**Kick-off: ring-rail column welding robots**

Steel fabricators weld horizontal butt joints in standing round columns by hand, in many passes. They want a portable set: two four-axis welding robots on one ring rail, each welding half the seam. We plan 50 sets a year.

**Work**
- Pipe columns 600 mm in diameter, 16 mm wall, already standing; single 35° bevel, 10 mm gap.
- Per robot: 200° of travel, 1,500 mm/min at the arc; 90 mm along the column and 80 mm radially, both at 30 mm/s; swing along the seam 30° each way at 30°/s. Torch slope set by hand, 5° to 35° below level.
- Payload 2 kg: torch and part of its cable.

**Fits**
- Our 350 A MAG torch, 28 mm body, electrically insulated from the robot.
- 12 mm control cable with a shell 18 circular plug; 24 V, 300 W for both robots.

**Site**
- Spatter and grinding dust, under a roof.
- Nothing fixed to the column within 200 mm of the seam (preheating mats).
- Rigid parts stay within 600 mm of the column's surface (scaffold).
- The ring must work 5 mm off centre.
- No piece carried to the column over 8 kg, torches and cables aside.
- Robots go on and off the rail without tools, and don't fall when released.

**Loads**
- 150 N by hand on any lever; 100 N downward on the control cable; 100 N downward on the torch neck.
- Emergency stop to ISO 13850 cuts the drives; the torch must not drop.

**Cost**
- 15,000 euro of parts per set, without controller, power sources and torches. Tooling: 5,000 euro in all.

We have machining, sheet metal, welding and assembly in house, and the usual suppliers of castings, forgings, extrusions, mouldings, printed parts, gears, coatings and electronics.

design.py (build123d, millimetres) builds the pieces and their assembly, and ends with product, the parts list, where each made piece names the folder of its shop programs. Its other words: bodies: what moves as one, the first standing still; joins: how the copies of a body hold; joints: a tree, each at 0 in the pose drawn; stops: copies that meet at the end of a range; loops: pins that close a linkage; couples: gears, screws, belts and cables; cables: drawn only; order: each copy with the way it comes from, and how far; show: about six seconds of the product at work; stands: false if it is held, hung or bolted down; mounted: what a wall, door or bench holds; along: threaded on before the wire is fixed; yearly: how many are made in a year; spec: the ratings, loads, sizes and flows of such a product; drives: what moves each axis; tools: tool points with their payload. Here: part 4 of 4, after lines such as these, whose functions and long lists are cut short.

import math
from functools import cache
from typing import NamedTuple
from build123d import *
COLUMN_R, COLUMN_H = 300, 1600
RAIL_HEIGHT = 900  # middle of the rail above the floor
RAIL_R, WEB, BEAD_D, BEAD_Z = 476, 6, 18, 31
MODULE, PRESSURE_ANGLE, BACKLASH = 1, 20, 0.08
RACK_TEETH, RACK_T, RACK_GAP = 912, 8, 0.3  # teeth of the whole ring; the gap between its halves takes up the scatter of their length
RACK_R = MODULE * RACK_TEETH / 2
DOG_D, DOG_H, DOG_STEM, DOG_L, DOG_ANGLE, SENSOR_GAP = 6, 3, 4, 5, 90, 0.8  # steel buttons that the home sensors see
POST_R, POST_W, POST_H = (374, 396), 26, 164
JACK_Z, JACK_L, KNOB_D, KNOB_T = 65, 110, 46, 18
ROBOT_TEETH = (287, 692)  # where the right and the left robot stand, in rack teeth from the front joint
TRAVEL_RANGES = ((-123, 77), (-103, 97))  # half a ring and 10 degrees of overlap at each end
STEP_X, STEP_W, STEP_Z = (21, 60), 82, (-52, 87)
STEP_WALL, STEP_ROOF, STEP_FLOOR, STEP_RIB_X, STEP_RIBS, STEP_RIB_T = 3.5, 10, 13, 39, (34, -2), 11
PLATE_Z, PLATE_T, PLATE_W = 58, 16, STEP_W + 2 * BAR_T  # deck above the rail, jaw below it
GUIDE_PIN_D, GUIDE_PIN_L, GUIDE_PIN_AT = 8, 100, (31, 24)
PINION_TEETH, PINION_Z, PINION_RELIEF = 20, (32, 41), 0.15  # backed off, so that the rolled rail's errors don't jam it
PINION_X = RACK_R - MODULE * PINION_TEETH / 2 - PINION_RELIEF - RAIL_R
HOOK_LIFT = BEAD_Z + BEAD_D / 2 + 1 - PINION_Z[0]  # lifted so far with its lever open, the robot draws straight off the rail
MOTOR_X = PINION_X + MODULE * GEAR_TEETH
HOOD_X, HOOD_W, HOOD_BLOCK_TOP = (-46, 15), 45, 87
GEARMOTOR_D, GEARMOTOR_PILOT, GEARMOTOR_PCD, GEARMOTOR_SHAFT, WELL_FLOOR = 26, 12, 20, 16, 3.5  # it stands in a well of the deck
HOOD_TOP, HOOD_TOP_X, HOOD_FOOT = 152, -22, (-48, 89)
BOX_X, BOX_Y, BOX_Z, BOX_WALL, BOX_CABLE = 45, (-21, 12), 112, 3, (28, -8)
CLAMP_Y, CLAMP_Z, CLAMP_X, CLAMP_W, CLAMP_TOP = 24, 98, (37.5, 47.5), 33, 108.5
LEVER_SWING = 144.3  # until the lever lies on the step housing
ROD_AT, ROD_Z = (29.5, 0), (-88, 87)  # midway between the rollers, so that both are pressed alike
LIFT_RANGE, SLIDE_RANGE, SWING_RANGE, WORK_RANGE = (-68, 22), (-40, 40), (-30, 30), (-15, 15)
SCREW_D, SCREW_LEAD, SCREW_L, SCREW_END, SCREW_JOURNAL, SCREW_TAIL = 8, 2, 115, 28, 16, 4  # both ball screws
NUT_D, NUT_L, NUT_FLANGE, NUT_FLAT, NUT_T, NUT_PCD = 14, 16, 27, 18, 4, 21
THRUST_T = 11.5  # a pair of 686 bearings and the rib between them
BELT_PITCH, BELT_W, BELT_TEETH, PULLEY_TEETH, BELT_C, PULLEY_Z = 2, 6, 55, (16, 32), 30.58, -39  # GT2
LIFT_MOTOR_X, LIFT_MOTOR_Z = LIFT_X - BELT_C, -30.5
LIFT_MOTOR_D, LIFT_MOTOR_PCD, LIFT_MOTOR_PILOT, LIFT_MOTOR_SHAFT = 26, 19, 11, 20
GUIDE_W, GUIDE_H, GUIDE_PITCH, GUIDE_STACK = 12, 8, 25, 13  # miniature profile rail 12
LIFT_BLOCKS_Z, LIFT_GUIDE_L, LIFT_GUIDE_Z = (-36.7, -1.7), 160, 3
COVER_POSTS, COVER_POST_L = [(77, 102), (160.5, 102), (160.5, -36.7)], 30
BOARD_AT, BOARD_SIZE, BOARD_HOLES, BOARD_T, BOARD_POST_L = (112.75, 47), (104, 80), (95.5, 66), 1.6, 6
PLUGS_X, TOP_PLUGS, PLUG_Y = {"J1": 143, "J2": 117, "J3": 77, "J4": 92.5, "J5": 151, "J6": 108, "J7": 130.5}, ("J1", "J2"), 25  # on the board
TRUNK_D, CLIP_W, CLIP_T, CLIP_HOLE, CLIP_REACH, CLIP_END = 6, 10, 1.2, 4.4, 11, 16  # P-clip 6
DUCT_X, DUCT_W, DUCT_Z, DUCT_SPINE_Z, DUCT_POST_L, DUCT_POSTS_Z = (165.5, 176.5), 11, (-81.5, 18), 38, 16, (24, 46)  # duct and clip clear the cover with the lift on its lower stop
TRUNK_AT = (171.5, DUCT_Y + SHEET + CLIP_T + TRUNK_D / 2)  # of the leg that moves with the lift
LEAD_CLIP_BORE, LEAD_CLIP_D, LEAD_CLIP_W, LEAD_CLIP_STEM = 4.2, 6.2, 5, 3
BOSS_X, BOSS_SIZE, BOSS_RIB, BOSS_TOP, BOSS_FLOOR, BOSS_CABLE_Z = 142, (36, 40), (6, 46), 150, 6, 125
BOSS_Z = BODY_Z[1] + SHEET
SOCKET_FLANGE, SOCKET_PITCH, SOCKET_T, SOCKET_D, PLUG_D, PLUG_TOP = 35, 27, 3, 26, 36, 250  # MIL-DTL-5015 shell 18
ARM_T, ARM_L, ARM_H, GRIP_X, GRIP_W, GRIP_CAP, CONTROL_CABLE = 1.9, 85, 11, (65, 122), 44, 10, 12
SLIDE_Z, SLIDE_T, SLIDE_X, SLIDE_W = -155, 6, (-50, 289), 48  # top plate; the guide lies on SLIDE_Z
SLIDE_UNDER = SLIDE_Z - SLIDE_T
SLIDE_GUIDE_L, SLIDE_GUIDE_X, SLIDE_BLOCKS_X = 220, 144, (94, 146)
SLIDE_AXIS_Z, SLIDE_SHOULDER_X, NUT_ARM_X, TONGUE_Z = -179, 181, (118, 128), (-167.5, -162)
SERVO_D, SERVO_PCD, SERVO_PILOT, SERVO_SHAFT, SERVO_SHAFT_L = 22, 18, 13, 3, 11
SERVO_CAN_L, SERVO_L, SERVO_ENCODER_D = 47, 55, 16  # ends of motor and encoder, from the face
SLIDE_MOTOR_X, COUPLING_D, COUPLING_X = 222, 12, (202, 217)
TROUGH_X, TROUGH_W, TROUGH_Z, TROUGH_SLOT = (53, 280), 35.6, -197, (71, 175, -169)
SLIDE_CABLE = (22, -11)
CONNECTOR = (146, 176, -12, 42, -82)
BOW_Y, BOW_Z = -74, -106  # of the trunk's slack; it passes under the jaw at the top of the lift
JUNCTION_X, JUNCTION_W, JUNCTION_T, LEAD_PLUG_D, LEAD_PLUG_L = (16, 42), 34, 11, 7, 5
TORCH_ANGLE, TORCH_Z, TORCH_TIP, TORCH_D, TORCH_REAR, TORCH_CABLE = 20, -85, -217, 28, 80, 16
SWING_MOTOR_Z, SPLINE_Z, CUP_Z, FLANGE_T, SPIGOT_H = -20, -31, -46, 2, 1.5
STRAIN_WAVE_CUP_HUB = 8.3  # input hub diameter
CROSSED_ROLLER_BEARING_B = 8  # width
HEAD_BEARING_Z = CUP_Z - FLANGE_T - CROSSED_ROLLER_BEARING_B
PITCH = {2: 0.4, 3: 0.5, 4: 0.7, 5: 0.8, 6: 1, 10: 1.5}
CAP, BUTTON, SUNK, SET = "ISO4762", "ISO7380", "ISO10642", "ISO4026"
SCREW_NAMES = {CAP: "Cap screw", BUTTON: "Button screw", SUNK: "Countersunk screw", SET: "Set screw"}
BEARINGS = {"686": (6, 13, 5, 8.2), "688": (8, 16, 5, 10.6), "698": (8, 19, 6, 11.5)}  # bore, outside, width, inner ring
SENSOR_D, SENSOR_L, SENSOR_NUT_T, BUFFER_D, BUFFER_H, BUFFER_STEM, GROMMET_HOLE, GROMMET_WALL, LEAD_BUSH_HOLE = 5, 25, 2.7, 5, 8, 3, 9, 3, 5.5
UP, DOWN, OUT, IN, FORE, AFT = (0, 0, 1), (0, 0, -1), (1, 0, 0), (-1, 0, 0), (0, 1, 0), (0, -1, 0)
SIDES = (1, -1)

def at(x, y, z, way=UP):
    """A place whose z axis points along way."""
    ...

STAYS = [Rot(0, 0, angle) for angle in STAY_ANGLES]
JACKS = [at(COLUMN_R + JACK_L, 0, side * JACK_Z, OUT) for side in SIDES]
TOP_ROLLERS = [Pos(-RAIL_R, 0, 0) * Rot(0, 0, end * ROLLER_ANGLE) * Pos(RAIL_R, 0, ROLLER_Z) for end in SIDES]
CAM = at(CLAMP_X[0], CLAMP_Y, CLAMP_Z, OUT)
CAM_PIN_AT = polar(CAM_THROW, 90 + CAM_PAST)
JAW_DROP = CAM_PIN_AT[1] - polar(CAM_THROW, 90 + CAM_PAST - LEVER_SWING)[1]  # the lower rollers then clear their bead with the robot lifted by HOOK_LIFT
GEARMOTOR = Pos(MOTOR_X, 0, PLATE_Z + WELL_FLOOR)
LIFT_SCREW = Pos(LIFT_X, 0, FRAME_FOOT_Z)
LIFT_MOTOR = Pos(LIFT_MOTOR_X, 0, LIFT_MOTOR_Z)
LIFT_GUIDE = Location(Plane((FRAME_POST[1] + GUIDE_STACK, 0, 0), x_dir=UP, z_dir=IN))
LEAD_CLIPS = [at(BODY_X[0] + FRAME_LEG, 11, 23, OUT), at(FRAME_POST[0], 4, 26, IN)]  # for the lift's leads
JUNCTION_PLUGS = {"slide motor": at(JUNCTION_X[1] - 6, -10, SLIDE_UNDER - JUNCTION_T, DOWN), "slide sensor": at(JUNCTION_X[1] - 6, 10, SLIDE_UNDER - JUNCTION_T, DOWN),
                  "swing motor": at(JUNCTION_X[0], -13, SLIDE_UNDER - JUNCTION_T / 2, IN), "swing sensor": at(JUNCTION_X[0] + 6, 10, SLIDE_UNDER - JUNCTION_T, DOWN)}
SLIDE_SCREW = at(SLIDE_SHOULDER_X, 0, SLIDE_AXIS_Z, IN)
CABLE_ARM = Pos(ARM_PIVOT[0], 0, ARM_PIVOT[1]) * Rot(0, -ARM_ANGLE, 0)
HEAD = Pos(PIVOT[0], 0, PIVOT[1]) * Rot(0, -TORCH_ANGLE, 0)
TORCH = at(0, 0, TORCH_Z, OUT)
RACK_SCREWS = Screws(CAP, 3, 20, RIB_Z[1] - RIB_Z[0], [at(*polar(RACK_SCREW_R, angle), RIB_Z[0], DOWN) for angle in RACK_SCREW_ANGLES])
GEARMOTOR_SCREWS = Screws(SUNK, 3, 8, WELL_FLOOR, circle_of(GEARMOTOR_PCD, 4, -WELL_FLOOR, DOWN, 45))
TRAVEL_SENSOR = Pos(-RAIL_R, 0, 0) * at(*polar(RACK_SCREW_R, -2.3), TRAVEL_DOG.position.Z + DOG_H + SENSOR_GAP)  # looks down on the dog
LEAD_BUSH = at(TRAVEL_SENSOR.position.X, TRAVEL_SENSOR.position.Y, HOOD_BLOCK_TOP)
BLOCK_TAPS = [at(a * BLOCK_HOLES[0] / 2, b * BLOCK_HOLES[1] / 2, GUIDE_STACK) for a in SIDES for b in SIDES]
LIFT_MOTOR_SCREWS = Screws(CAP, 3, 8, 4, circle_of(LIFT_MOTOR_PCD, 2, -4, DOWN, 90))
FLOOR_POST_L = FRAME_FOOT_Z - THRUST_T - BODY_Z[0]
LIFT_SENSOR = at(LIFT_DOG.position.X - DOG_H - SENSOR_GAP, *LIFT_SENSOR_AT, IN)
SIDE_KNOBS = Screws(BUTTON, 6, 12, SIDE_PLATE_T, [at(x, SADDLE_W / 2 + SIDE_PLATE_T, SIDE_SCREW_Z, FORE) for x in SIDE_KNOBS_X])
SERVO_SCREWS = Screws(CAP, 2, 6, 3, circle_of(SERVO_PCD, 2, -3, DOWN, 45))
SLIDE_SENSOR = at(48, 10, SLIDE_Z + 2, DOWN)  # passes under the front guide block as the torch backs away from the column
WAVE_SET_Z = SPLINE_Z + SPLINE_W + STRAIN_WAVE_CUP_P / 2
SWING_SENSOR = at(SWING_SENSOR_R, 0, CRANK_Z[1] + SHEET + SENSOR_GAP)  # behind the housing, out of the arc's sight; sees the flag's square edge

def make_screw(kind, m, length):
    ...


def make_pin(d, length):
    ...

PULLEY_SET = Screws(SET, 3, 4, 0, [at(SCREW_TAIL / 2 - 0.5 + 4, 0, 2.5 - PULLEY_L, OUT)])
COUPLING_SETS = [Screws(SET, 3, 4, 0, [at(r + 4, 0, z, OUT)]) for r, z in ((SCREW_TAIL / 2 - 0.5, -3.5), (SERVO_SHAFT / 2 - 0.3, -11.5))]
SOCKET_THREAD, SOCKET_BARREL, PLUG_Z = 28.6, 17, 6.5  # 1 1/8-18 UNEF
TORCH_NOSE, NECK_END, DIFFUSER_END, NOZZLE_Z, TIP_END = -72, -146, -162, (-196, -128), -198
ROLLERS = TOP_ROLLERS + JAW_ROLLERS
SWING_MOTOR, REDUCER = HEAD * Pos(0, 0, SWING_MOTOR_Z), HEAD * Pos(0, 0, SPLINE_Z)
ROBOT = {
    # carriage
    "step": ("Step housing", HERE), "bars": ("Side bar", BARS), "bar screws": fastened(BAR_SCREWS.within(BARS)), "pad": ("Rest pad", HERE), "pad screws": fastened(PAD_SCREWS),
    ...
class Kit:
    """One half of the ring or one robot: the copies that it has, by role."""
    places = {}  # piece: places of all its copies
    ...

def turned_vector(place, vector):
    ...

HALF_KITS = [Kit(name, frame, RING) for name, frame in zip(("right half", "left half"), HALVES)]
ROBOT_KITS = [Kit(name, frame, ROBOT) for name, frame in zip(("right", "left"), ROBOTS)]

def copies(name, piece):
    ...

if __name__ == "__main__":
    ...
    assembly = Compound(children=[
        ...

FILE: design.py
        *copies("Cap screw M6x30", make_screw(CAP, 6, 30)),  # Cap screw M6x30
        *copies("Countersunk screw M3x6", make_screw(SUNK, 3, 6)),  # Countersunk screw M3x6
        *copies("Countersunk screw M3x8", make_screw(SUNK, 3, 8)),  # Countersunk screw M3x8
        *copies("Countersunk screw M3x12", make_screw(SUNK, 3, 12)),  # Countersunk screw M3x12
        *copies("Countersunk screw M3x20", make_screw(SUNK, 3, 20)),  # Countersunk screw M3x20
        *copies("Countersunk screw M4x12", make_screw(SUNK, 4, 12)),  # Countersunk screw M4x12
        *copies("Countersunk screw M4x20", make_screw(SUNK, 4, 20)),  # Countersunk screw M4x20
        *copies("Countersunk screw M6x20", make_screw(SUNK, 6, 20)),  # Countersunk screw M6x20
        *copies("Dowel 3x10", make_pin(3, 10)),  # Dowel 3x10
        *copies("Dowel 4x10", make_pin(4, 10)),  # Dowel 4x10
        *copies("Dowel 4x16", make_pin(4, 16)),  # Dowel 4x16
        *copies("Dowel 4x20", make_pin(4, 20)),  # Dowel 4x20
        *copies("Dowel 6x24", make_pin(6, 24)),  # Dowel 6x24
        *copies("Set screw M2x3", make_screw(SET, 2, 3)),  # Set screw M2x3
        *copies("Set screw M3x3", make_screw(SET, 3, 3)),  # Set screw M3x3
        *copies("Set screw M3x4", make_screw(SET, 3, 4)),  # Set screw M3x4
        *copies("Set screw M4x5", make_screw(SET, 4, 5)),  # Set screw M4x5
    ])


# ================================================================ product
def made(material, finish):
    return {"material": material, "finish": finish}


def bought(name, finish, grams, threads=(), material="steel"):
    return {"bought": name, "material": material, "finish": finish, "grams": grams, **({"threads": list(threads)} if threads else {})}


def thread(male, d, pitch, place, start, end):
    """A thread from start to end below a place."""
    return {"male": male, "d": d, "pitch": pitch, **{word: [round(v, 3) for v in (place * Pos(0, 0, -depth)).position] for word, depth in (("from", start), ("to", end))}}


def motor_threads(screws):
    return [thread(False, screws.m, PITCH[screws.m], place, screws.grip, screws.length + 1.5) for place in screws.places]


def torch_threads(male, *joints):
    sizes = {"neck": (14, TORCH_NOSE, 12), "insulator": (14, NECK_END, 16), "nozzle": (18, NOZZLE_Z[1] - 12, 12), "diffuser": (10, NECK_END, 8), "tip": (6, DIFFUSER_END, 8)}
    return [thread(male, d, 1, Pos(0, 0, z), -length, 0) for d, z, length in map(sizes.get, joints)]


def hardened_dowel(d, length):
    return bought(f"dowel pin {d} m6 x {length}, ISO 8734, hardened and ground", "ground steel", round(0.00617 * d ** 2 * length, 1), material="bearing steel 100Cr6")


def standoff(length, male, grams):
    ends = [thread(False, 3, 0.5, at(0, 0, length), 0, min(7, length - 1.2)), thread(True, 3, 0.5, Location(), 0, 5.5) if male else thread(False, 3, 0.5, at(0, 0, 0, DOWN), 0, 7)]
    return bought(f"hexagon standoff M3 x {length}, {'male-female' if male else 'female-female'}", "nickel", grams, ends, "brass")


ALUMINIUM, BENT, STEEL, GEAR_STEEL = "aluminium 6061-T6", "aluminium 5052-H32", "steel C45", "alloy steel 42CrMo4"
CLEAR, BLACK, YELLOW, DARK = "aluminium", "#1c1c1e paint", "#f0b90b paint", "blackened steel"
MADE = {
    "Rail half": made(ALUMINIUM, "#c4bfb2 aluminium"), "Splice plate": made("structural steel S355", "zinc steel"),
    "Stay": made(ALUMINIUM, CLEAR), "Jack post": made(ALUMINIUM, BLACK),
    "Step housing": made(ALUMINIUM, YELLOW), "Side bar": made(ALUMINIUM, BLACK), "Deck": made(ALUMINIUM, BLACK), "Jaw": made(ALUMINIUM, BLACK),
    "Roller lug": made(ALUMINIUM, CLEAR), "Roller": made("bearing steel 100Cr6", "steel"), "Roller pin": made(GEAR_STEEL, "steel"), "Rest pad": made("phenolic laminate", "#3a2a1c plastic"),
    "Scraper": made("brass C260", "brass"), "Pinion sleeve": made(ALUMINIUM, CLEAR), "Pinion shaft": made(GEAR_STEEL, "steel"), "Transfer gear": made(GEAR_STEEL, "steel"),
    "Gear case": made(ALUMINIUM, BLACK), "Hood block": made(ALUMINIUM, BLACK), "Upper bracket": made(BENT, BLACK), "Terminal box": made(ALUMINIUM, CLEAR),
    "Clamp block": made(ALUMINIUM, BLACK), "Eccentric": made(GEAR_STEEL, "steel"), "Clamp lever": made(GEAR_STEEL, "nickel"), "Yoke": made(STEEL, DARK),
    "Body frame": made(ALUMINIUM, CLEAR), "Drive plate": made(ALUMINIUM, CLEAR), "Lift bar": made(ALUMINIUM, CLEAR), "Nut bracket": made(ALUMINIUM, CLEAR), "Cable duct": made(BENT, "#1c1c1e aluminium"),
    "Body cover": made(BENT, YELLOW), "Side panel": made(BENT, YELLOW), "Service panel": made(BENT, YELLOW), "Floor panel": made(BENT, YELLOW),
    "Lift wiper": made("rubber NBR", "black rubber"), "Gap seal": made("rubber NBR", "black rubber"), "Driver board": made("FR4", "#1d6b35 plastic"),
    "Boss": made(ALUMINIUM, YELLOW), "Cable link": made("mild steel S235", BLACK), "Cable arm": made(BENT, BLACK), "Arm spacer": made(ALUMINIUM, CLEAR),
    "Cable grip": made(ALUMINIUM, CLEAR), "Grip cap": made(ALUMINIUM, CLEAR),
    "Saddle": made(ALUMINIUM, CLEAR), "Side plate": made(BENT, CLEAR), "Nut arm": made(ALUMINIUM, CLEAR), "Top plate": made(ALUMINIUM, CLEAR), "Guide scraper": made("brass C260", "brass"),
    "Tail bearer": made(ALUMINIUM, CLEAR), "Thrust bearer": made(ALUMINIUM, CLEAR), "Motor bearer": made(ALUMINIUM, CLEAR), "Slide housing": made(BENT, CLEAR), "Cheek": made(ALUMINIUM, CLEAR),
    "Spatter shield": made("stainless steel 304", "stainless steel"),
    "Swing mount": made(ALUMINIUM, CLEAR), "Swing housing": made(ALUMINIUM, CLEAR), "Swing shaft": made(STEEL, "steel"), "Torch bar": made(ALUMINIUM, CLEAR),
    "Bearing cap": made("mild steel S235", "zinc steel"), "Swing flag": made("mild steel S235", "zinc steel"),
    "Torch holder": made(ALUMINIUM, CLEAR), "Holder cap": made(ALUMINIUM, CLEAR), "Torch bush": made("phenolic laminate", "#6b4a2b plastic"),
}

TRAVEL_UNIT = "DC servo motor 26 mm, 24 V 20 W, with planetary gearbox 100:1, 1.5 N m, and encoder"
LIFT_UNIT = "DC servo motor 26 mm, 24 V 20 W, 0.03 N m, with power-off brake 0.1 N m and encoder"
SERVO_UNIT = "DC servo motor 22 mm, 24 V 10 W, 0.025 N m, with encoder"
SWING_UNIT = "DC servo motor 22 mm, 24 V 10 W, 0.025 N m, with power-off brake 0.05 N m and encoder"
BALL_SCREW = f"ball screw and nut {SCREW_D} x {SCREW_LEAD}, thread {SCREW_L} long, 1.3 kN"
STRAIN_WAVE = "strain wave reducer, cup component set 8, 100 to 1, 2.4 N m"
SWING_BEARING = "crossed roller bearing 20 x 36 x 8, split outer ring, sealed, 3.1 kN"
TORCH_UNIT = "machine welding torch MAG 350 A, air cooled, wire 1.2"
LIFT_RAIL, SLIDE_RAIL = [f"profile rail with two carriages, miniature 12, {length} long, 2.84 kN each" for length in (LIFT_GUIDE_L, SLIDE_GUIDE_L)]
BLOCK_THREADS = [thread(False, 3, 0.5, place, 0, 3.8) for place in BLOCK_TAPS]
BOUGHT = {
    "Column": {"bought": "steel pipe column 600 x 16 with a bevel groove", "material": "steel", "finish": "#4a403b paint", "prop": True},
    "Rack": bought(f"curved rack module {MODULE}, {RACK_T} x 10, rolled to pitch radius {RACK_R:g}, half a ring, tapped M3", "zinc steel", 800,
                   [thread(False, 3, PITCH[3], place, RACK_SCREWS.grip, RACK_SCREWS.grip + RACK_T) for place in RACK_SCREWS.places], STEEL),
    "Home dog": bought(f"rest button {DOG_D} x {DOG_H}, press-in stem {DOG_STEM}, hardened", "ground steel", 1.1),
    "Guide pin": bought(f"linear shaft {GUIDE_PIN_D} h6 x {GUIDE_PIN_L}, hardened and ground", "ground steel", 39, material="hardened shaft steel"),
    "Lower guide bush": bought("oil-filled plain bush, bore 8 E7, 12 outside, 12 long", "bronze", 5, material="sintered bronze"),
    "Upper guide bush": bought("thin-wall plain bush, bore 8 E7, 10 outside, 10 long", "bronze", 2.4, material="phosphor bronze"),
    "Roller shim": bought("shim ring 8 x 14 x 1, steel, DIN 988", "steel", 0.8), "Washer M5": {"bought": "ISO7089 M5"},
    "Jack bolt": {"bought": f"ISO4017 M10x{JACK_L}"}, "Thin nut M10": {"bought": "ISO4035 M10"}, "Thin nut M6": {"bought": "ISO4035 M6"}, "Lock nut M6": {"bought": "ISO7040 M6"},
    "Jack knob": bought("fluted press-on knob 46, with ribbed hexagon socket for an M10 bolt's head", "black plastic", 25, material="PA6-GF30"),
    "Draw rod": {"bought": f"ROD M6x{ROD_Z[1] - ROD_Z[0]:.0f}"},
    "Disc spring stack": bought("disc spring DIN 2093 A, 12.5 x 6.2 x 0.7, stack of 6, free 6 high, 595 N as fitted", DARK, 3, material="spring steel"),
    "Travel gearhead": bought(TRAVEL_UNIT, "steel", 115, motor_threads(GEARMOTOR_SCREWS)), "Travel motor": bought(TRAVEL_UNIT, DARK, 115),
    "Travel encoder": bought(TRAVEL_UNIT, "black plastic", 8), "Travel motor shaft": bought(TRAVEL_UNIT, "steel", 12),
    "Lift motor": bought(LIFT_UNIT, DARK, 140, motor_threads(LIFT_MOTOR_SCREWS)), "Lift brake": bought(LIFT_UNIT, "steel", 55),
    "Lift encoder": bought(LIFT_UNIT, "black plastic", 12), "Lift motor shaft": bought(LIFT_UNIT, "steel", 4),
    "Servo motor": bought(SERVO_UNIT, DARK, 90, motor_threads(SERVO_SCREWS)), "Servo encoder": bought(SERVO_UNIT, "black plastic", 6), "Servo shaft": bought(SERVO_UNIT, "steel", 1.5),
    "Swing motor": bought(SWING_UNIT, DARK, 90, motor_threads(SERVO_SCREWS)), "Swing brake": bought(SWING_UNIT, "steel", 36),
    "Swing encoder": bought(SWING_UNIT, "black plastic", 6), "Swing motor shaft": bought(SWING_UNIT, "steel", 1.5),
    "Ball screw": bought(BALL_SCREW, "bright steel", 50, [thread(True, SCREW_D, SCREW_LEAD, Location(), -SCREW_L, 0), thread(True, 6, 0.75, Location(), THRUST_T - 0.5, SCREW_JOURNAL)]),
    "Ball nut": bought(BALL_SCREW, "grey steel", 19, [thread(False, SCREW_D, SCREW_LEAD, Location(), NUT_T - NUT_L, NUT_T)]),
    "Bearing nut": bought("bearing lock nut M6 x 0.75", DARK, 1.5, [thread(False, 6, 0.75, Location(), -3.5, 0)]),
    "Screw spacer": bought("inner ring spacer 6 x 8 x 1.5, ground", "ground steel", 0.3), "Roller spacer": bought("inner ring spacer 8 x 11.3 x 8, ground", "ground steel", 3.1),
    "Pinion spacer": bought("inner ring spacer 8 x 10.4 x 20, ground", "ground steel", 5.3),
    "Lift guide": bought(LIFT_RAIL, "ground steel", 105), "Lift guide block": bought(LIFT_RAIL, "ground steel", 34, BLOCK_THREADS),
    "Slide guide": bought(SLIDE_RAIL, "ground steel", 143), "Slide guide block": bought(SLIDE_RAIL, "ground steel", 34, BLOCK_THREADS),
    "Guide cap": bought("brass cap for a profile rail's M3 hole", "brass", 0.3, material="brass"),
    **{name: bought(f"timing pulley GT2, {teeth} teeth, 6 mm belt, bore 4", "aluminium", grams, [thread(False, 3, 0.5, PULLEY_SET.places[0], -0.9, 3.5)], "aluminium")
       for name, teeth, grams in zip(("Motor pulley", "Screw pulley"), PULLEY_TEETH, (3, 9))},
    "Timing belt": bought("timing belt round-tooth 2 mm, 6 wide, endless, 110 long, 55 teeth", "black rubber", 0.9, material="rubber") | {"flexible": True},
    "Coupling": bought("slit coupling 12 x 15, bores 4 and 3", "aluminium", 4, [thread(False, 3, 0.5, screw.places[0], -1, 3.5) for screw in COUPLING_SETS], "aluminium"),
    "Circular spline": bought(STRAIN_WAVE, "grey steel", 13, material="cast iron"), "Flexspline": bought(STRAIN_WAVE, "bright steel", 5.1, material="alloy steel") | {"flexible": True},
    "Wave generator": bought(STRAIN_WAVE, "bright steel", 7.8, [thread(False, 2, 0.4, at(0, 0, WAVE_SET_Z - SPLINE_Z, way), -SERVO_SHAFT / 2, -STRAIN_WAVE_CUP_HUB / 2) for way in (AFT, OUT)], "bearing steel"),
    "Swing bearing inner ring": bought(SWING_BEARING, "ground steel", 16.4, material="bearing steel"), "Swing bearing outer ring": bought(SWING_BEARING, "ground steel", 23.6, material="bearing steel"),
    "Home sensor": bought("inductive proximity sensor M5 x 0.5, 24 V, NPN, 1.5 mm", DARK, 5, [thread(True, SENSOR_D, 0.5, Location(), -SENSOR_L, 0)]),
    "Sensor nut": {"bought": "ISO4035 M5x0.5"},
    "Buffer": bought("push-in buffer 5 x 8, polyurethane rubber 90 Shore A", "#c8452c rubber", 0.2, material="rubber"), "Cable bush": bought("push-in cable bush 9 x 6.5, barbed", "black rubber", 0.3, material="rubber CR"),
    "P-clip": bought("nylon P-clip 6 mm, 10 wide, M4, black", "black plastic", 0.65, material="PA6") | {"flexible": True},
    "Lead clip": bought("push-in cable clip 4 mm, ribbed stem for a 3.1 hole", "black plastic", 0.2, material="PA6"), "Lead bush": bought("push-in cable bush 5.5 x 2.6, with a sleeve", "black rubber", 0.3, material="rubber CR"),
    "Standoff M3x30": standoff(COVER_POST_L, True, 5), "Standoff M3x20": standoff(round(FLOOR_POST_L), True, 3.4), "Standoff M3x6": standoff(BOARD_POST_L, True, 1), "Spacer M3x45": standoff(HOOD_W, False, 7),
    "Standoff M3x16": standoff(DUCT_POST_L, True, 2.7),
    "Pivot knob": bought("knurled shoulder screw 20 with hexagon socket, 8 x 5.5, M6", DARK, 18, [thread(True, 6, 1, Location(), 5.5, 12)]),
    "Quadrant knob": bought("knurled aluminium knob 40, bearing face 16, with steel shoulder stud 8 x 5.5, M6, and hexagon socket", "aluminium", 24, [thread(True, 6, 1, Location(), 5.5, 12)], "aluminium"),
    "Side knob": bought("knurled screw 16 with hexagon socket, M6 x 12", DARK, 11, [thread(True, 6, PITCH[6], Location(), 0, SIDE_KNOBS.length)]),
    "Floor knob": bought("knurled screw 12 with hexagon socket, M3 x 6", DARK, 6, [thread(True, 3, PITCH[3], Location(), 0, 6)]),
    "Control socket": bought("circular socket MIL-DTL-5015 shell 18, 10 pins, 13 A, keyed, square flange", "#2a2c28 paint", 35, [thread(True, SOCKET_THREAD, 1.41, Location(), -SOCKET_BARREL, -PLUG_Z + 1)], "aluminium"),
    "Control plug": bought("circular plug MIL-DTL-5015 shell 18, 10 pins, 13 A, keyed, with backshell", "#23241f paint", 110, [thread(False, SOCKET_THREAD, 1.41, Location(), -SOCKET_BARREL, -PLUG_Z)], "aluminium"),
    "Slide connector": bought("keyed plug and socket, 20 poles, screened, 3 A, in a screw-down housing", "black plastic", 35, material="PBT-GF30"),
    "Junction block": bought("passive distributor with four keyed, screened plugs, 2 A, and a moulded-on trunk cable", "black plastic", 18, material="PBT-GF30"),
    "Torch body": bought(TORCH_UNIT, "black plastic", 290, torch_threads(False, "neck"), "brass and phenolic"),
    "Torch neck": bought("torch neck, straight, MAG 350 A", "chrome", 135, torch_threads(True, "neck", "insulator") + torch_threads(False, "diffuser"), "brass"),
    "Nozzle insulator": bought("nozzle insulator MAG 350 A, M14 x 1 to M18 x 1", "#2b2b2b plastic", 4, torch_threads(False, "insulator") + torch_threads(True, "nozzle"), "phenolic laminate"),
    "Gas diffuser": bought("gas diffuser and tip holder MAG 350 A, M10 x 1 to M6", "brass", 18, torch_threads(True, "diffuser") + torch_threads(False, "tip"), "brass"),
    "Gas nozzle": bought("gas nozzle 13 x 68, conical, M18 x 1", "copper", 70, torch_threads(False, "nozzle"), "copper"),
    "Contact tip": bought("contact tip M6 x 44 for wire 1.2", "copper", 16, torch_threads(True, "tip"), "copper"),
    **{f"Bearing {size} {ring} ring": {"bought": f"BEARING {size}"} for size in BEARINGS for ring in ("inner", "outer")},
    **{name: hardened_dowel(*map(int, name.split()[1].split("x"))) for name in Kit.places if name.startswith("Dowel")},
    # screws, threaded pins and the draw rod are set with medium thread lock
    **{name: {"bought": name.replace(title, kind), "finish": "zinc steel"} for kind, title in SCREW_NAMES.items() for name in Kit.places if name.startswith(title)},
    "Countersunk screw M3x6": {"bought": f"{SUNK} M3x6", "finish": YELLOW},  # heads painted to match the side panels
    "Button screw M4x8": {"bought": f"{BUTTON} M4x8", "finish": DARK},
}


def ring_order(h):
    steps = h.put("rail") + h.each("rail dowels")
    steps += h.each("rack dowel") + h.put("rack") + h.each("rack screws") + h.each("dog")
    steps += h.put("splice", IN) + h.each("own screws")
    for n, stay in enumerate(STAYS):
        jacks = [step for k in range(len(JACKS)) for step in h.group(f"jack {n} {k}", [{"put": [h(f"bolts {n}")[k]]}, {"put": [h(f"knobs {n}")[k]], "from": h.way(IN, stay), "travel": JACK_L}], (JACK_L, 0, 0), frame=stay)]
        steps += h.group(f"stay {n}", h.put(f"stay {n}") + h.put(f"post {n}", IN, stay) + h.each(f"post screws {n}") + jacks + h.each(f"jack nuts {n}", UP, 90), (-60, 0, 0), frame=stay) + h.each(f"stay screws {n}")
    return h.group("ring", steps, (0, 600, 0))


def ring_of(r, role, way, frame=Location()):
    return r.put(f"{role} inner, {role} outer", way, frame)


def roller_order(r, k):
    frame = ROLLERS[k]
    wheel = r.put(f"roller {k}") + ring_of(r, f"near {k}", OUT, frame) + r.put(f"spacer {k}", IN, frame) + ring_of(r, f"far {k}", IN, frame)
    lug = r.put(f"lug {k}") + r.each(f"lug dowels {k}") + r.put(f"axle {k}", OUT, frame) + r.put(f"shim {k}", IN, frame) + r.group(f"wheel {k}", wheel, (-30, 0, 0), frame=frame)
    return r.group(f"lug {k}", lug + r.each(f"washer {k}") + r.each(f"axle screw {k}"), (0, 0, -40), frame=frame) + r.each(f"lug screws {k}")


def geared(r, role, way):
    return r.put(role, way) + r.each(f"{role} screw", UP, 12)


def deck_order(r):
    sleeve = r.put("sleeve") + ring_of(r, "pinion low", DOWN) + r.put("pinion spacer") + ring_of(r, "pinion high", UP)
    pinion = r.group("sleeve", sleeve, (0, 0, 40)) + r.group("pinion", r.put("pinion") + r.put("shaft gear", travel=50) + r.each("shaft gear screw", UP, 12), (0, 0, -60)) + r.each("pinion washer") + r.each("pinion screw")
    motor = r.put("gearhead, travel motor, travel encoder, travel shaft") + r.each("gearmotor screws") + geared(r, "motor gear", DOWN)
    hood = r.put("hood block", travel=90) + r.each("hood block screws") + r.each("lead bush") + r.put("box", OUT) + r.each("box screws") + r.each("box grommet")
    hood += r.group("hood", r.put("hood") + r.put("ties", OUT) + r.each("tie screws"), (0, 0, 90)) + r.each("hood screws")
    return (r.put("deck") + r.put("deck dowels", OUT) + motor + pinion + r.each("travel sensor", DOWN) + r.each("travel sensor nut", DOWN) + r.put("case", DOWN) + r.each("case screws")
            + roller_order(r, 0) + roller_order(r, 1) + hood + sideways(r, "top scrapers") + r.each("top scraper screws"))


def sideways(r, role):
    """Each copy comes from the side of the robot on which it sits."""
    return [{"put": [name], "from": r.way((0, math.copysign(1, (r.frame.inverse() * place).position.Y), 0)), "travel": 30} for name, place in r.roles[role]]


def screw_order(r, role, frame, seat, carrier, buffer):
    """A ball screw in its bearer, with what its nut drives."""
    screw = r.put(f"{role} screw, {role} nut") + r.put(carrier, UP, frame, 130) + r.each(f"{role} nut screws", UP, 15)
    return (r.put(seat) + ring_of(r, f"{role} front", UP, frame) + r.put(f"{role} spacer", DOWN, frame, 10) + r.put(f"{role} back inner, {role} back outer", DOWN, frame, 8) + r.each(buffer)
            + r.group(f"{role} screw", screw, (0, 0, 40), frame=frame) + r.each(f"{role} lock nut", UP, 18))


def body_order(r):
    drive = screw_order(r, "lift", LIFT_SCREW, "drive plate", "bracket", "low buffer")
    drive += r.put("lift motor, lift brake, lift encoder, lift shaft") + r.each("lift motor screws") + geared(r, "small pulley", DOWN) + geared(r, "large pulley", DOWN)
    drive += [{"put": r("belt"), "in_place": "wound"}] + r.each("floor posts")
    bar = r.put("lift bar") + r.each("lift dog") + r.put("lift guide", IN) + r.each("lift guide screws") + r.one_by_one("lift blocks", UP, 150)
    duct = r.each("duct posts") + r.put("duct", FORE) + r.each("duct screw") + r.each("moving clip") + r.each("moving clip screw")
    return (r.put("frame") + ring_of(r, "lift tail", UP) + r.each("high buffer") + r.each("lead clips", UP, 10) + r.each("lift sensor", DOWN) + r.via("lift sensor nut", (-20, 0, 0), (0, -40, 0)) + r.group("lift bar", bar, (40, 0, 0)) + r.each("lift block screws", UP, 14)
            + r.group("lift drive", drive, (0, 0, -8), (0, -60, 0)) + r.each("drive plate screws") + r.each("bracket screws") + r.each("cover posts") + r.each("board posts") + r.put("board", FORE) + r.each("board screws") + duct)


def head_order(r):
    motor = r.put("mount") + r.put("swing motor, swing brake, swing encoder, swing rotor", UP, HEAD) + r.each("swing motor screws") + r.put("wave", DOWN, HEAD) + r.each("wave screw") + r.each("key plugs")
    output = r.put("swing shaft") + ring_of(r, "swing", DOWN, HEAD) + r.each("cup") + r.each("cup screws")
    bar = r.put("torch bar") + r.each("torch bar dowels") + r.each("swing pin") + r.each("holders", OUT) + r.each("holder screws") + r.each("flag") + r.each("flag screw")
    return (r.put("swing housing") + r.group("output", output, (0, 0, -40), frame=HEAD) + r.each("bearing cap", DOWN) + r.each("bearing cap screws") + r.each("spline") + r.each("spline screws")
            + r.group("torch bar", bar, (0, 0, -30), frame=HEAD) + r.each("torch bar screws") + r.each("swing sensor") + r.each("swing sensor nut")
            + r.group("swing motor", motor, (0, 0, 30), frame=HEAD) + r.each("head screws") + sideways(r, "cheeks") + r.each("pivot knobs") + r.each("angle knobs"))


def slide_order(r):
    motor = r.put("motor bearer") + r.put("slide motor, slide encoder, slide shaft", OUT) + r.each("slide motor screws") + r.put("coupling", IN)
    drive = screw_order(r, "slide", SLIDE_SCREW, "thrust bearer", "nut arm", "motor buffer") + r.group("slide motor", motor, (40, 0, 0)) + r.each("coupling screws")
    drive += r.group("tail", r.put("tail bearer") + ring_of(r, "slide tail", IN) + r.each("tail buffer"), (-30, 0, 0))
    saddle = r.put("saddle") + r.each("slide block screws") + r.each("guide scrapers", OUT) + r.each("guide scraper screws") + r.each("nut arm screw")
    saddle += r.put("side plate", FORE) + r.each("side screws") + r.each("side knobs") + r.put("connector") + r.each("connector screw", UP, 45)
    return (r.put("top plate") + r.put("slide guide") + r.each("slide guide screws") + r.each("guide caps") + r.each("slide grommet") + r.each("slide sensor") + r.each("slide sensor nut")
            + r.group("slide drive", drive, (0, 0, -50)) + r.each("tail screws") + r.each("thrust screws") + r.each("bearer screws") + r.one_by_one("slide blocks", OUT, 220) + saddle
            + r.put("housing", DOWN) + r.each("housing screws") + r.put("junction", DOWN) + r.each("junction screws")
            + r.group("head", head_order(r), (0, 0, -60)) + r.each("cheek screws") + r.put("shield", IN) + r.each("shield screws"))


def robot_order(r):
    clamp = r.put("clamp block") + r.put("cam", IN) + r.each("lever") + r.group("rod", r.put("yoke") + r.put("rod", DOWN), (-20, 0, 0))
    cover = r.put("cover") + r.put("side panel", AFT)
    floor = r.put("floor") + r.put("wiper", DOWN)
    arm = r.put("cable arm") + r.put("arm spacer", DOWN, CABLE_ARM) + r.put("grip", OUT, CABLE_ARM) + r.each("grip screws")
    robot = (r.put("step") + r.each("high bushes", UP, 70) + r.each("low bushes") + r.put("pad", IN) + r.each("pad screws") + sideways(r, "bars") + r.each("bar screws")
             + r.each("body dowels") + r.each("fixed clip") + r.each("fixed clip screw")
             + r.group("clamp", clamp, (0, 0, 200)) + r.each("clamp screws") + r.put("gap seal", OUT) + r.group("body", body_order(r), (40, 0, 0)) + r.each("body screws", UP, 50)
             + r.group("deck", deck_order(r), (-80, 0, 0)) + r.each("deck screws") + r.group("floor", floor, (0, 0, -100)) + r.each("floor screws") + r.each("floor knob")
             + r.group("cover", cover, (150, 0, 0)) + r.put("boss") + r.each("boss screws", UP, 50) + r.each("boss grommet") + r.put("socket") + r.each("socket screws")
             + r.put("service panel", FORE) + r.each("cover screws")
             + sideways(r, "links") + r.each("link screws") + r.group("cable arm", arm, (60, 0, 0), frame=CABLE_ARM) + r.each("arm screws") + r.each("rod nut", DOWN, 40))
    jaw = r.put("jaw") + r.put("guide pins") + roller_order(r, 2) + roller_order(r, 3) + sideways(r, "jaw scrapers") + r.each("jaw scraper screws")
    torch = r.put("torch") + r.each("bushes", UP, 170) + r.each("neck", DOWN) + r.each("insulator", DOWN) + r.each("diffuser", DOWN) + r.each("tip", DOWN) + r.each("nozzle", DOWN, 100)
    return (r.group("robot", robot, (0, 0, HOOK_LIFT), (300, 0, 0)) + r.group("jaw", jaw, (0, 0, -120)) + r.put("springs", DOWN) + r.each("spring nut")
            + r.group("slide", slide_order(r), (0, 0, -120)) + r.each("foot screws") + r.group("torch", torch, (0, 0, -60), frame=HEAD) + r.put("caps", DOWN, HEAD) + r.each("cap screws")
            + r.put("plug") + r.put("grip cap", OUT, CABLE_ARM) + r.each("grip cap screws"))


def roller_roles(k):
    return f"lug {k}, lug screws {k}, lug dowels {k}, axle {k}, shim {k}, near {k} inner, spacer {k}, far {k} inner, washer {k}, axle screw {k}"


def screw_roles(role):
    return f"{role} screw, {role} lock nut, {role} spacer, {role} front inner, {role} back inner, {role} tail inner"


MOVING = {
    "jaw": f"jaw, guide pins, jaw scrapers, jaw scraper screws, rod, yoke, rod nut, springs, spring nut, {roller_roles(2)}, {roller_roles(3)}",
    "lever": "cam, lever",
    **{f"roller {k + 1}": f"roller {k}, near {k} outer, far {k} outer" for k in range(len(ROLLERS))},
    "pinion": "pinion, pinion low inner, pinion spacer, pinion high inner, pinion washer, pinion screw, shaft gear, shaft gear screw",
    "travel rotor": "travel shaft, motor gear, motor gear screw",
    "lift screw": f"{screw_roles('lift')}, large pulley, large pulley screw",
    "lift rotor": "lift shaft, small pulley, small pulley screw",
    "lift": "lift bar, lift guide, lift guide screws, bracket, bracket screws, lift nut, lift nut screws, saddle, foot screws, side plate, side screws, nut arm, nut arm screw, "
            "slide nut, slide nut screws, connector, connector screw, slide blocks, slide block screws, side knobs, guide scrapers, guide scraper screws, "
            "lift dog, duct posts, duct, duct screw, moving clip, moving clip screw",
    "slide": "top plate, slide guide, slide guide screws, tail bearer, tail screws, motor bearer, bearer screws, slide front outer, slide back outer, slide tail outer, slide motor, slide encoder, "
             "slide motor screws, tail buffer, motor buffer, slide sensor, slide sensor nut, housing, housing screws, slide grommet, cheeks, cheek screws, shield, shield screws, "
             "guide caps, junction, junction screws, thrust bearer, thrust screws",
    "slide screw": f"{screw_roles('slide')}, coupling, coupling screws, slide shaft",
    "head": "mount, pivot knobs, angle knobs, swing housing, head screws, swing motor, swing brake, swing encoder, swing motor screws, spline, spline screws, swing outer, bearing cap, "
            "bearing cap screws, key plugs, swing sensor, swing sensor nut",
    "swing rotor": "swing rotor, wave, wave screw",
    "torch": "cup, cup screws, swing shaft, swing inner, torch bar, torch bar screws, torch bar dowels, swing pin, flag, flag screw, holders, holder screws, caps, cap screws, bushes, "
             "torch, neck, insulator, diffuser, nozzle, tip",
}
FIXED = ", ".join(role for role in ROBOT if role not in ", ".join(MOVING.values()).split(", "))


def robot_joins(r):
    pairs = [("deck dowels", "deck"), ("body dowels, low bushes, high bushes", "step"), ("guide pins", "jaw"), ("lever", "cam"), ("swing pin, torch bar dowels", "torch bar"),
             ("pinion low outer, pinion high outer", "sleeve"), ("lift front outer, lift back outer, low buffer", "drive plate"), ("high buffer, lift tail outer, lead clips", "frame"),
             ("slide front outer, slide back outer, motor buffer", "thrust bearer"), ("tail buffer, slide tail outer", "tail bearer"), ("lift dog", "lift bar"), ("guide caps", "slide guide"),
             ("lead bush", "hood block"), ("box grommet", "box"), ("boss grommet", "boss"), ("slide grommet", "top plate"),
             *[pair for k in range(len(ROLLERS)) for pair in ((f"near {k} outer, far {k} outer", f"roller {k}"), (f"axle {k}, lug dowels {k}", f"lug {k}"))]]
    return ([[a, r(b)[0], "press"] for some, b in pairs for a in r(some)]
            + [[*r("side panel, cover"), "weld"]]  # TIG corner seam, dressed flush
            + [[*r(pair), "glue"] for pair in ("wiper, floor", "gap seal, frame", "sleeve, deck")]
            + [[bush, other, "clamp"] for bush, *halves in zip(r("bushes"), r("holders"), r("caps")) for other in (*halves, *r("torch"))])


JACK_SCREWS = {f"jack {k + 1}": pair for k, pair in enumerate(pair for h in HALF_KITS for n in range(len(STAYS)) for pair in zip(h.roles[f"bolts {n}"], h(f"knobs {n}")))}


def jack_joints():
    """The screws that centre the ring and clamp it to the column: 3 N m at the knob press with 1.5 kN, and a thin nut locks each."""
    return [{"name": name, "type": "screw", "pitch": PITCH[10], "on": "ring", "moves": name, "at": [round(v, 3) for v in (place * Pos(0, 0, -30)).position], "axis": turned_vector(place, UP),
             "range": [0, 360 * (POST_R[1] - COLUMN_R + 1.5) / PITCH[10]], "comes_out": True}
            for name, ((_, place), _) in JACK_SCREWS.items()]


def robot_joints(r, travel):
    def joint(name, kind, on, moves, point, axis, limits=None, frame=Location(), **more):
        return {"name": f"{r.name} {name}", "type": kind, "on": f"{r.name} {on}" if on else "ring", "moves": f"{r.name} {moves}", "at": r.point(*point, frame=frame), "axis": r.way(axis, frame),
                **({"range": list(limits)} if limits else {}), **more}

    return [
        joint("travel", "hinge", None, "carriage", (-RAIL_R, 0, 0), UP, travel),
        joint("lift", "slide", "carriage", "lift", (LIFT_GUIDE.position.X - GUIDE_H / 2, 0, sum(LIFT_BLOCKS_Z) / 2), UP, LIFT_RANGE),
        # the inward half of the stroke is for grooves up to 40 deep; on this column the work meets the torch first
        joint("in-out", "slide", "lift", "slide", (sum(SLIDE_BLOCKS_X) / 2, 0, SLIDE_Z + GUIDE_H / 2), OUT, SLIDE_RANGE),
        # set by hand with the torch drawn back; the two knobs in the quadrants' slots, finger-tight, hold about 20 N m and are no joints here
        joint("work angle", "hinge", "slide", "head", (0, 0, 0), AFT, WORK_RANGE, HEAD, holds_by=[r("angle knobs")[0], r("cheeks")[0]], after={f"{r.name} in-out": SLIDE_RANGE[1]}),
        joint("swing", "hinge", "head", "torch", (0, 0, HEAD_BEARING_Z + CROSSED_ROLLER_BEARING_B / 2), UP, SWING_RANGE, HEAD),
        joint("rail clamp", "hinge", "carriage", "lever", (0, 0, 7), DOWN, (0, LEVER_SWING), CAM),
        joint("jaw", "slide", "carriage", "jaw", (GUIDE_PIN_AT[0], 0, (STEP_Z[0] + STEP_RIBS[1]) / 2), UP, (-JAW_DROP - 0.05, 0.05)),
        *[joint(f"roller {k + 1}", "hinge", "carriage" if frame in TOP_ROLLERS else "jaw", f"roller {k + 1}", (0, 0, 0), OUT, frame=frame) for k, frame in enumerate(ROLLERS)],
        joint("pinion", "hinge", "carriage", "pinion", (PINION_X, 0, PLATE_Z), UP),
        # this is the gearmotor's output shaft; the rotor inside turns 100 times as fast
        joint("travel rotor", "hinge", "carriage", "travel rotor", (0, 0, 0), UP, frame=GEARMOTOR),
        joint("lift screw", "hinge", "carriage", "lift screw", (0, 0, 0), UP, frame=LIFT_SCREW),
        joint("lift rotor", "hinge", "carriage", "lift rotor", (0, 0, 0), UP, frame=LIFT_MOTOR),
        joint("slide screw", "hinge", "slide", "slide screw", (SLIDE_SHOULDER_X, 0, SLIDE_AXIS_Z), OUT),
        joint("swing rotor", "hinge", "head", "swing rotor", (0, 0, 0), UP, frame=SWING_MOTOR),
    ]


def robot_couples(r, teeth):
    def couple(follows, drive, between, **more):
        return {"follows": f"{r.name} {follows}", "drive": f"{r.name} {drive}", "between": between, **more}

    rack = f"Rack-{2 * teeth // RACK_TEETH + 1}"
    return [
        couple("pinion", "travel", [*r("pinion"), rack], ratio=-RACK_TEETH / PINION_TEETH),
        couple("travel rotor", "pinion", r("motor gear, shaft gear"), ratio=-1),
        couple("lift screw", "lift", r("lift screw, lift nut"), ratio=-360 / SCREW_LEAD, unit=True),
        couple("lift rotor", "lift screw", r("small pulley, large pulley"), belt=r("belt")[0]),
        couple("slide screw", "in-out", r("slide screw, slide nut"), ratio=360 / SCREW_LEAD, unit=True),
        couple("swing rotor", "swing", r("wave, cup"), ratio=-100, unit=True),
    ]

def robot_drives(r):
    """Rated: the motors' rated torque through their gearing; peak: at the bridges' current limits. Travel gives 135 N on the rack and 1,500 mm/min at the arc."""
    return [
        {"joint": f"{r.name} travel", "by": r("travel motor, travel shaft"), "rated": 62, "peak": 90, "speed": 4.8},
        {"joint": f"{r.name} lift", "by": r("lift motor, lift shaft"), "rated": 150, "peak": 300, "speed": 30, "brake": True},
        {"joint": f"{r.name} in-out", "by": r("slide motor, slide shaft"), "rated": 65, "peak": 120, "speed": 30},
        {"joint": f"{r.name} swing", "by": r("swing motor, swing rotor"), "rated": 1.75, "peak": 3.3, "speed": 30, "brake": True},
    ]


# Supply, from the controller through the screened control cable and the socket on the boss to J1 of the driver board:
#   24 V drives, 6 A peak, cut by the controller's emergency stop relay; 24 V logic, 1 A; return; CAN high, low and its own return; screen.
#   On the board: 5 V, 1 A (encoders, CAN) from the logic rail, and 3.3 V (processor, line receivers) from that. CAN is isolated, U8. The processor caps the board's total draw at 6.25 A.
# Each encoder sends A and B on screened RS-422 pairs to the line receivers U9 and U10.
# Travel motor, 1.15 A peak, which is what its gearbox bears: bridge U4; with its encoder and home sensor: J2, travel lead.
# Lift motor, 2 A peak: bridge U5, and brake, 0.2 A: switch Q1 on the drive rail: J3, two leads.    Lift encoder: J4.    Lift home sensor: J5.
# In-out motor and swing motor, 1 A peak each: bridges U6 and U7, and the swing's brake, 0.15 A: switch Q2 on the drive rail: J6; their encoders and home sensors: J7; slide trunk, slide connector, junction block, a plugged lead to each.
# Welding current, wire and gas reach the torch through its own cable; the bushes keep the current out of the robot.
# The trunk is a drag-chain cable, and the leads below the body are silicone, against spatter. The travel lead ends at a keyed plug in the terminal box, drawn as a fork
def robot_cables(r, side):
    def cable(d, *points):
        return {"d": d, "finish": "black rubber", "through": [[f"{r.name} {body}", r.point(*place, frame=frame), r.way(way, frame)] for body, frame, place, way in points]}

    def on(body, *points, frame=Location()):
        return [(body, frame, place, way) for place, way in points]

    def into(plug):
        """The end of a lead, in a plug at the board's upper or lower edge."""
        side = 1 if plug in TOP_PLUGS else -1
        return on("carriage", ((PLUGS_X[plug], PLUG_Y, BOARD_AT[1] + side * (BOARD_SIZE[1] / 2 - 3)), (0, 0, -side)))

    def out_of(plug):
        """The start of a lead, in a plug of the junction block."""
        return on("slide", ((0, 0, LEAD_PLUG_L), UP), frame=JUNCTION_PLUGS[plug])

    def clipped(clip, across=0):
        """A lead on its way down through a clip."""
        x, y, z = (clip * Pos(across, 0, LEAD_CLIP_D / 2)).position
        return on("carriage", *[((x, y, z + side * LEAD_CLIP_W / 2), DOWN) for side in SIDES])

    floor, (box_x, box_y), corner = -RAIL_HEIGHT, BOX_CABLE, (TROUGH_W / 2 - 4.2, TROUGH_Z + 4.4)
    (trunk_x, trunk_y), fixed_x, fixed_z = TRUNK_AT, STEP_X[1] + CLIP_T + TRUNK_D / 2, STEP_RIBS[1]
    bight, fork = (trunk_x - fixed_x) / 2, (((PLUGS_X["J6"] + PLUGS_X["J7"]) / 2, PLUG_Y + 2, -16), UP)
    box_fork = (box_x, box_y, HOOD_TOP - 6)
    loop = ([((147, 0, 325), (0.15, 0, 1)), ((205, 0, 370), OUT), ((262, 0, 310), DOWN)],
            [((127, -4, 311), (-0.45, -0.2, 1)), ((108, -45, 358), (0, -1, 0.2)), ((148, -80, 345), (1, 0, -0.6)), ((218, -45, 292), (0.6, 0.8, -0.8))])[side]
    hanging = ([((316, 0, 82), (0.2, 0, -1)), ((382, 0, -235), (0.25, 0, -1)), ((545, 0, -615), (0.55, 0, -1)), ((800, 0, floor + 6), OUT)],
               [((303, -5, 120), (0.05, -0.1, -1)), ((308, -45, -200), (-0.1, -0.1, -1)), ((245, -70, -483), (-0.35, -0.1, -1)), ((150, -95, -750), (-0.3, -0.2, -1)), ((115, -230, floor + 6), AFT)])[side]
    trailing = ([((297, 0, -440), (0.36, 0, -1)), ((380, 0, -725), (0.25, 0, -1)), ((540, 0, floor + 8), OUT)],
                [((288, 0, -385), (0.33, 0, -1)), ((316, 0, -720), (0.05, 0, -1)), ((450, 0, floor + 8), OUT)])[side]
    return [
        cable(CONTROL_CABLE, *on("carriage", ((BOSS_X, 0, PLUG_TOP + 10), UP), *loop), *on("carriage", *[((GRIP_X[1] + 0.5, 0, z), DOWN) for z in (ARM_H + 2, -ARM_H)], frame=CABLE_ARM), *on("carriage", *hanging)),
        cable(TORCH_CABLE, *on("torch", ((TORCH_REAR, 0, TORCH_Z), OUT), frame=HEAD), *on("slide", trailing[0]), *on("carriage", *trailing[1:])),
        # supply and travel leads, whose plugs go through the slot under the boss; the latter passes under the shut lever, out of its swing
        cable(4, *on("carriage", ((BOSS_X + 2.2, 0, BOSS_TOP - 7), DOWN), ((BOSS_X + 2.2, 11, BOSS_Z - 1), (0, 0.75, -1))), *into("J1")),
        cable(4, *on("carriage", (box_fork, UP), ((box_x, box_y, HOOD_TOP + 4), UP), ((51, -31, 171), (1, -0.2, 0)),
                     ((86, -18, 140), (1, 0.7, -0.8)), ((BOSS_X - 22, 0, BOSS_CABLE_Z), OUT), ((BOSS_X - 13, 0, BOSS_CABLE_Z), OUT), ((BOSS_X - 2.2, 7, BOSS_Z + 5), (0.1, 0.8, -1)), ((BOSS_X - 10, 22, 101), (-1, 0.6, -0.4))), *into("J2")),
        cable(3, *on("carriage", ((MOTOR_X + GEARMOTOR_D / 2, 0, 136), (1, -0.2, -0.3)), (box_fork, UP))),
        cable(2, *on("carriage", ((0, 0, SENSOR_L), UP), frame=TRAVEL_SENSOR), *on("carriage", ((0, 0, 3), UP), frame=LEAD_BUSH), *on("carriage", ((HOOD_X[1], -13, 124), (1, 0.3, 0.4)), (box_fork, UP))),
        # lift motor, brake, encoder and home sensor; these leads keep to the frame, and pass under the board
        cable(2.5, *on("carriage", ((LIFT_MOTOR_X, LIFT_MOTOR_D / 2, -12), FORE)), *into("J3")),
        cable(2, *on("carriage", ((LIFT_MOTOR_X - 9, 9.4, 42), (-0.5, 0.3, -1))), *clipped(LEAD_CLIPS[0], 1), *on("carriage", ((73.5, 12.5, 6), DOWN), ((75, 19, -2), (0.25, 1, 0))), *into("J3")),
        cable(2, *on("carriage", ((LIFT_MOTOR_X - 11.5, 6, 56), (-0.4, 0.3, -1))), *clipped(LEAD_CLIPS[0], -1), *on("carriage", ((74, 11, 2), (0.1, 0.2, -1)), ((83, 19, -6), (1, 0.7, 0))), *into("J4")),
        cable(2, *on("carriage", ((0, 0, SENSOR_L), UP), frame=LIFT_SENSOR), *on("carriage", ((143, 8, 44), (0.1, -0.2, -1))), *clipped(LEAD_CLIPS[1]), *on("carriage", ((148.5, 6, 6), (-0.1, 0.2, -1)), ((149, 16, -4), FORE)), *into("J5")),
        *[cable(3, *on("carriage", fork), *into(plug)) for plug in ("J6", "J7")],
        cable(TRUNK_D, *on("carriage", (fork[0], DOWN), ((fixed_x + 28, trunk_y - 5, -40), IN), ((fixed_x, trunk_y, fixed_z - CLIP_W / 2), UP), ((fixed_x, trunk_y, fixed_z + 40), UP), ((fixed_x + bight, trunk_y, fixed_z + 40 + bight), OUT)),
              *on("lift", ((trunk_x, trunk_y, DUCT_POSTS_Z[0] + CLIP_W / 2), DOWN), ((trunk_x, trunk_y, CONNECTOR[4]), DOWN))),
        # from the connector to the slide it lies in a level bow beside the saddle, with slack for the whole in-out stroke
        cable(TRUNK_D, *on("lift", ((CONNECTOR[0] + 10, CONNECTOR[2], BOW_Z), AFT), ((112, BOW_Y, BOW_Z), IN)),
              *on("slide", ((42, -38, BOW_Z - 4), (-0.9, 1, -0.45)), ((*SLIDE_CABLE, SLIDE_Z + 3), DOWN), ((*SLIDE_CABLE, SLIDE_UNDER), DOWN))),
        # in-out and swing servos with their sensors
        cable(3, *out_of("slide motor"), *on("slide", ((TROUGH_X[0], -corner[0], corner[1]), OUT), ((SLIDE_MOTOR_X + 20, -corner[0], corner[1]), OUT), ((SLIDE_MOTOR_X + SERVO_CAN_L - 3, -7.8, SLIDE_AXIS_Z - 7.8), (1, 0.7, 0.7)))),
        cable(2, *out_of("slide sensor"), *on("slide", ((42, 10, -185), OUT)), *on("slide", ((0, 0, SENSOR_L), DOWN), frame=SLIDE_SENSOR)),
        cable(3, *out_of("swing motor"), *on("head", ((0, -15, 47), IN), ((-14, -5, 45), (-0.3, 1, 0)), ((-7.8, 7.8, 45), (1, 0.3, 0)), frame=HEAD)),
        cable(2, *out_of("swing sensor"), *on("slide", ((40, 8, -198), (0.4, -0.2, -1))), *on("head", ((0, 0, SENSOR_L), DOWN), frame=HEAD * SWING_SENSOR)),
    ]


def both(**moves):
    """The same move for both robots."""
    return {f"{r.name} {joint.replace('_', '-')}": value for r in ROBOT_KITS for joint, value in moves.items()}


product = {
    "name": "Portable four-axis column welding robots on a ring rail",
    "yearly": 50,
    "pieces": {name: {"folder": name.lower().replace(" ", "_"), **piece} for name, piece in MADE.items()} | BOUGHT,
    "bodies": {"ring": HALF_KITS[0]("rail"), **{name: [bolt, knob] for name, ((bolt, _), knob) in JACK_SCREWS.items()},
               **{f"{r.name} {body}": r(roles) for r in ROBOT_KITS for body, roles in {"carriage": FIXED, **MOVING}.items()}},
    "joins": [[pin, *h(seat), "press"] for h in HALF_KITS for pins, seat in (("rail dowels, rack dowel", "rail"), ("dog", "rack")) for pin in h(pins)]
             + [[knob, bolt, "press"] for (bolt, _), knob in JACK_SCREWS.values()]
             + [join for r in ROBOT_KITS for join in robot_joins(r)],
    "joints": [joint for r, travel in zip(ROBOT_KITS, TRAVEL_RANGES) for joint in robot_joints(r, travel)] + jack_joints(),
    "stops": [stop for r in ROBOT_KITS for stop in (
        {"joint": f"{r.name} rail clamp", "at": 0, "between": r("lever, clamp block")}, {"joint": f"{r.name} rail clamp", "at": LEVER_SWING, "between": r("lever, step")},
        *[{"joint": f"{r.name} work angle", "at": end, "between": [r("angle knobs")[0], r("cheeks")[0]]} for end in WORK_RANGE])],
    "loops": [{"between": [f"{r.name} jaw", f"{r.name} lever"], "type": "slot", "at": r.point(*CAM_PIN_AT, ROD_AT[0] - CLAMP_X[0], frame=CAM), "axis": r.way(OUT), "along": r.way(FORE)} for r in ROBOT_KITS],
    "couples": [couple for r, teeth in zip(ROBOT_KITS, ROBOT_TEETH) for couple in robot_couples(r, teeth)],
    "drives": [drive for r in ROBOT_KITS for drive in robot_drives(r)],
    "tools": [{"on": r("torch")[0], "at": r.point(0, 0, TORCH_TIP, frame=HEAD * TORCH), "payload_kg": 2} for r in ROBOT_KITS],
    "cables": [cable for side, r in enumerate(ROBOT_KITS) for cable in robot_cables(r, side)],
    "order": [{"put": ["Column-1"]}, *[step for h in HALF_KITS for step in ring_order(h)], *[step for h in HALF_KITS for step in h.each("other screws")],
              *[step for r in ROBOT_KITS for step in robot_order(r)]],
    "show": [
        {"move": both(in_out=40, lift=-30), "seconds": 0.6},
        {"move": both(travel=-45, lift=-45, swing=-25), "seconds": 1},
        {"move": both(in_out=4, lift=0, swing=0), "seconds": 0.8},
        *[{"move": both(travel=-45 + 15 * k, lift=4 * (-1) ** k, in_out=2), "seconds": 0.4, "steady": True} for k in range(1, 8)],
        {"move": both(in_out=35, lift=20, swing=25), "seconds": 0.6},
        {"move": both(travel=0, swing=0, lift=0), "seconds": 1},
        {"move": both(in_out=0), "seconds": 0.4},
    ],
    "stands": False, "mounted": ["Column-1", *[bolt for (bolt, _), _ in JACK_SCREWS.values()]],  # the column stands fixed, and holds the ring by its jack bolts
    "spec": {"grams": 24000, "volts": 24, "watts": 300,
             # a hand's full force on the clamp lever, a tug at the control cable, and a knock on the torch
             "loads": [{"joint": "right rail clamp", "newtons": 150}, {"on": "Cable grip-1", "newtons": 100, "way": list(DOWN)}, {"on": "Torch neck-1", "newtons": 100, "way": list(DOWN)}]},
}
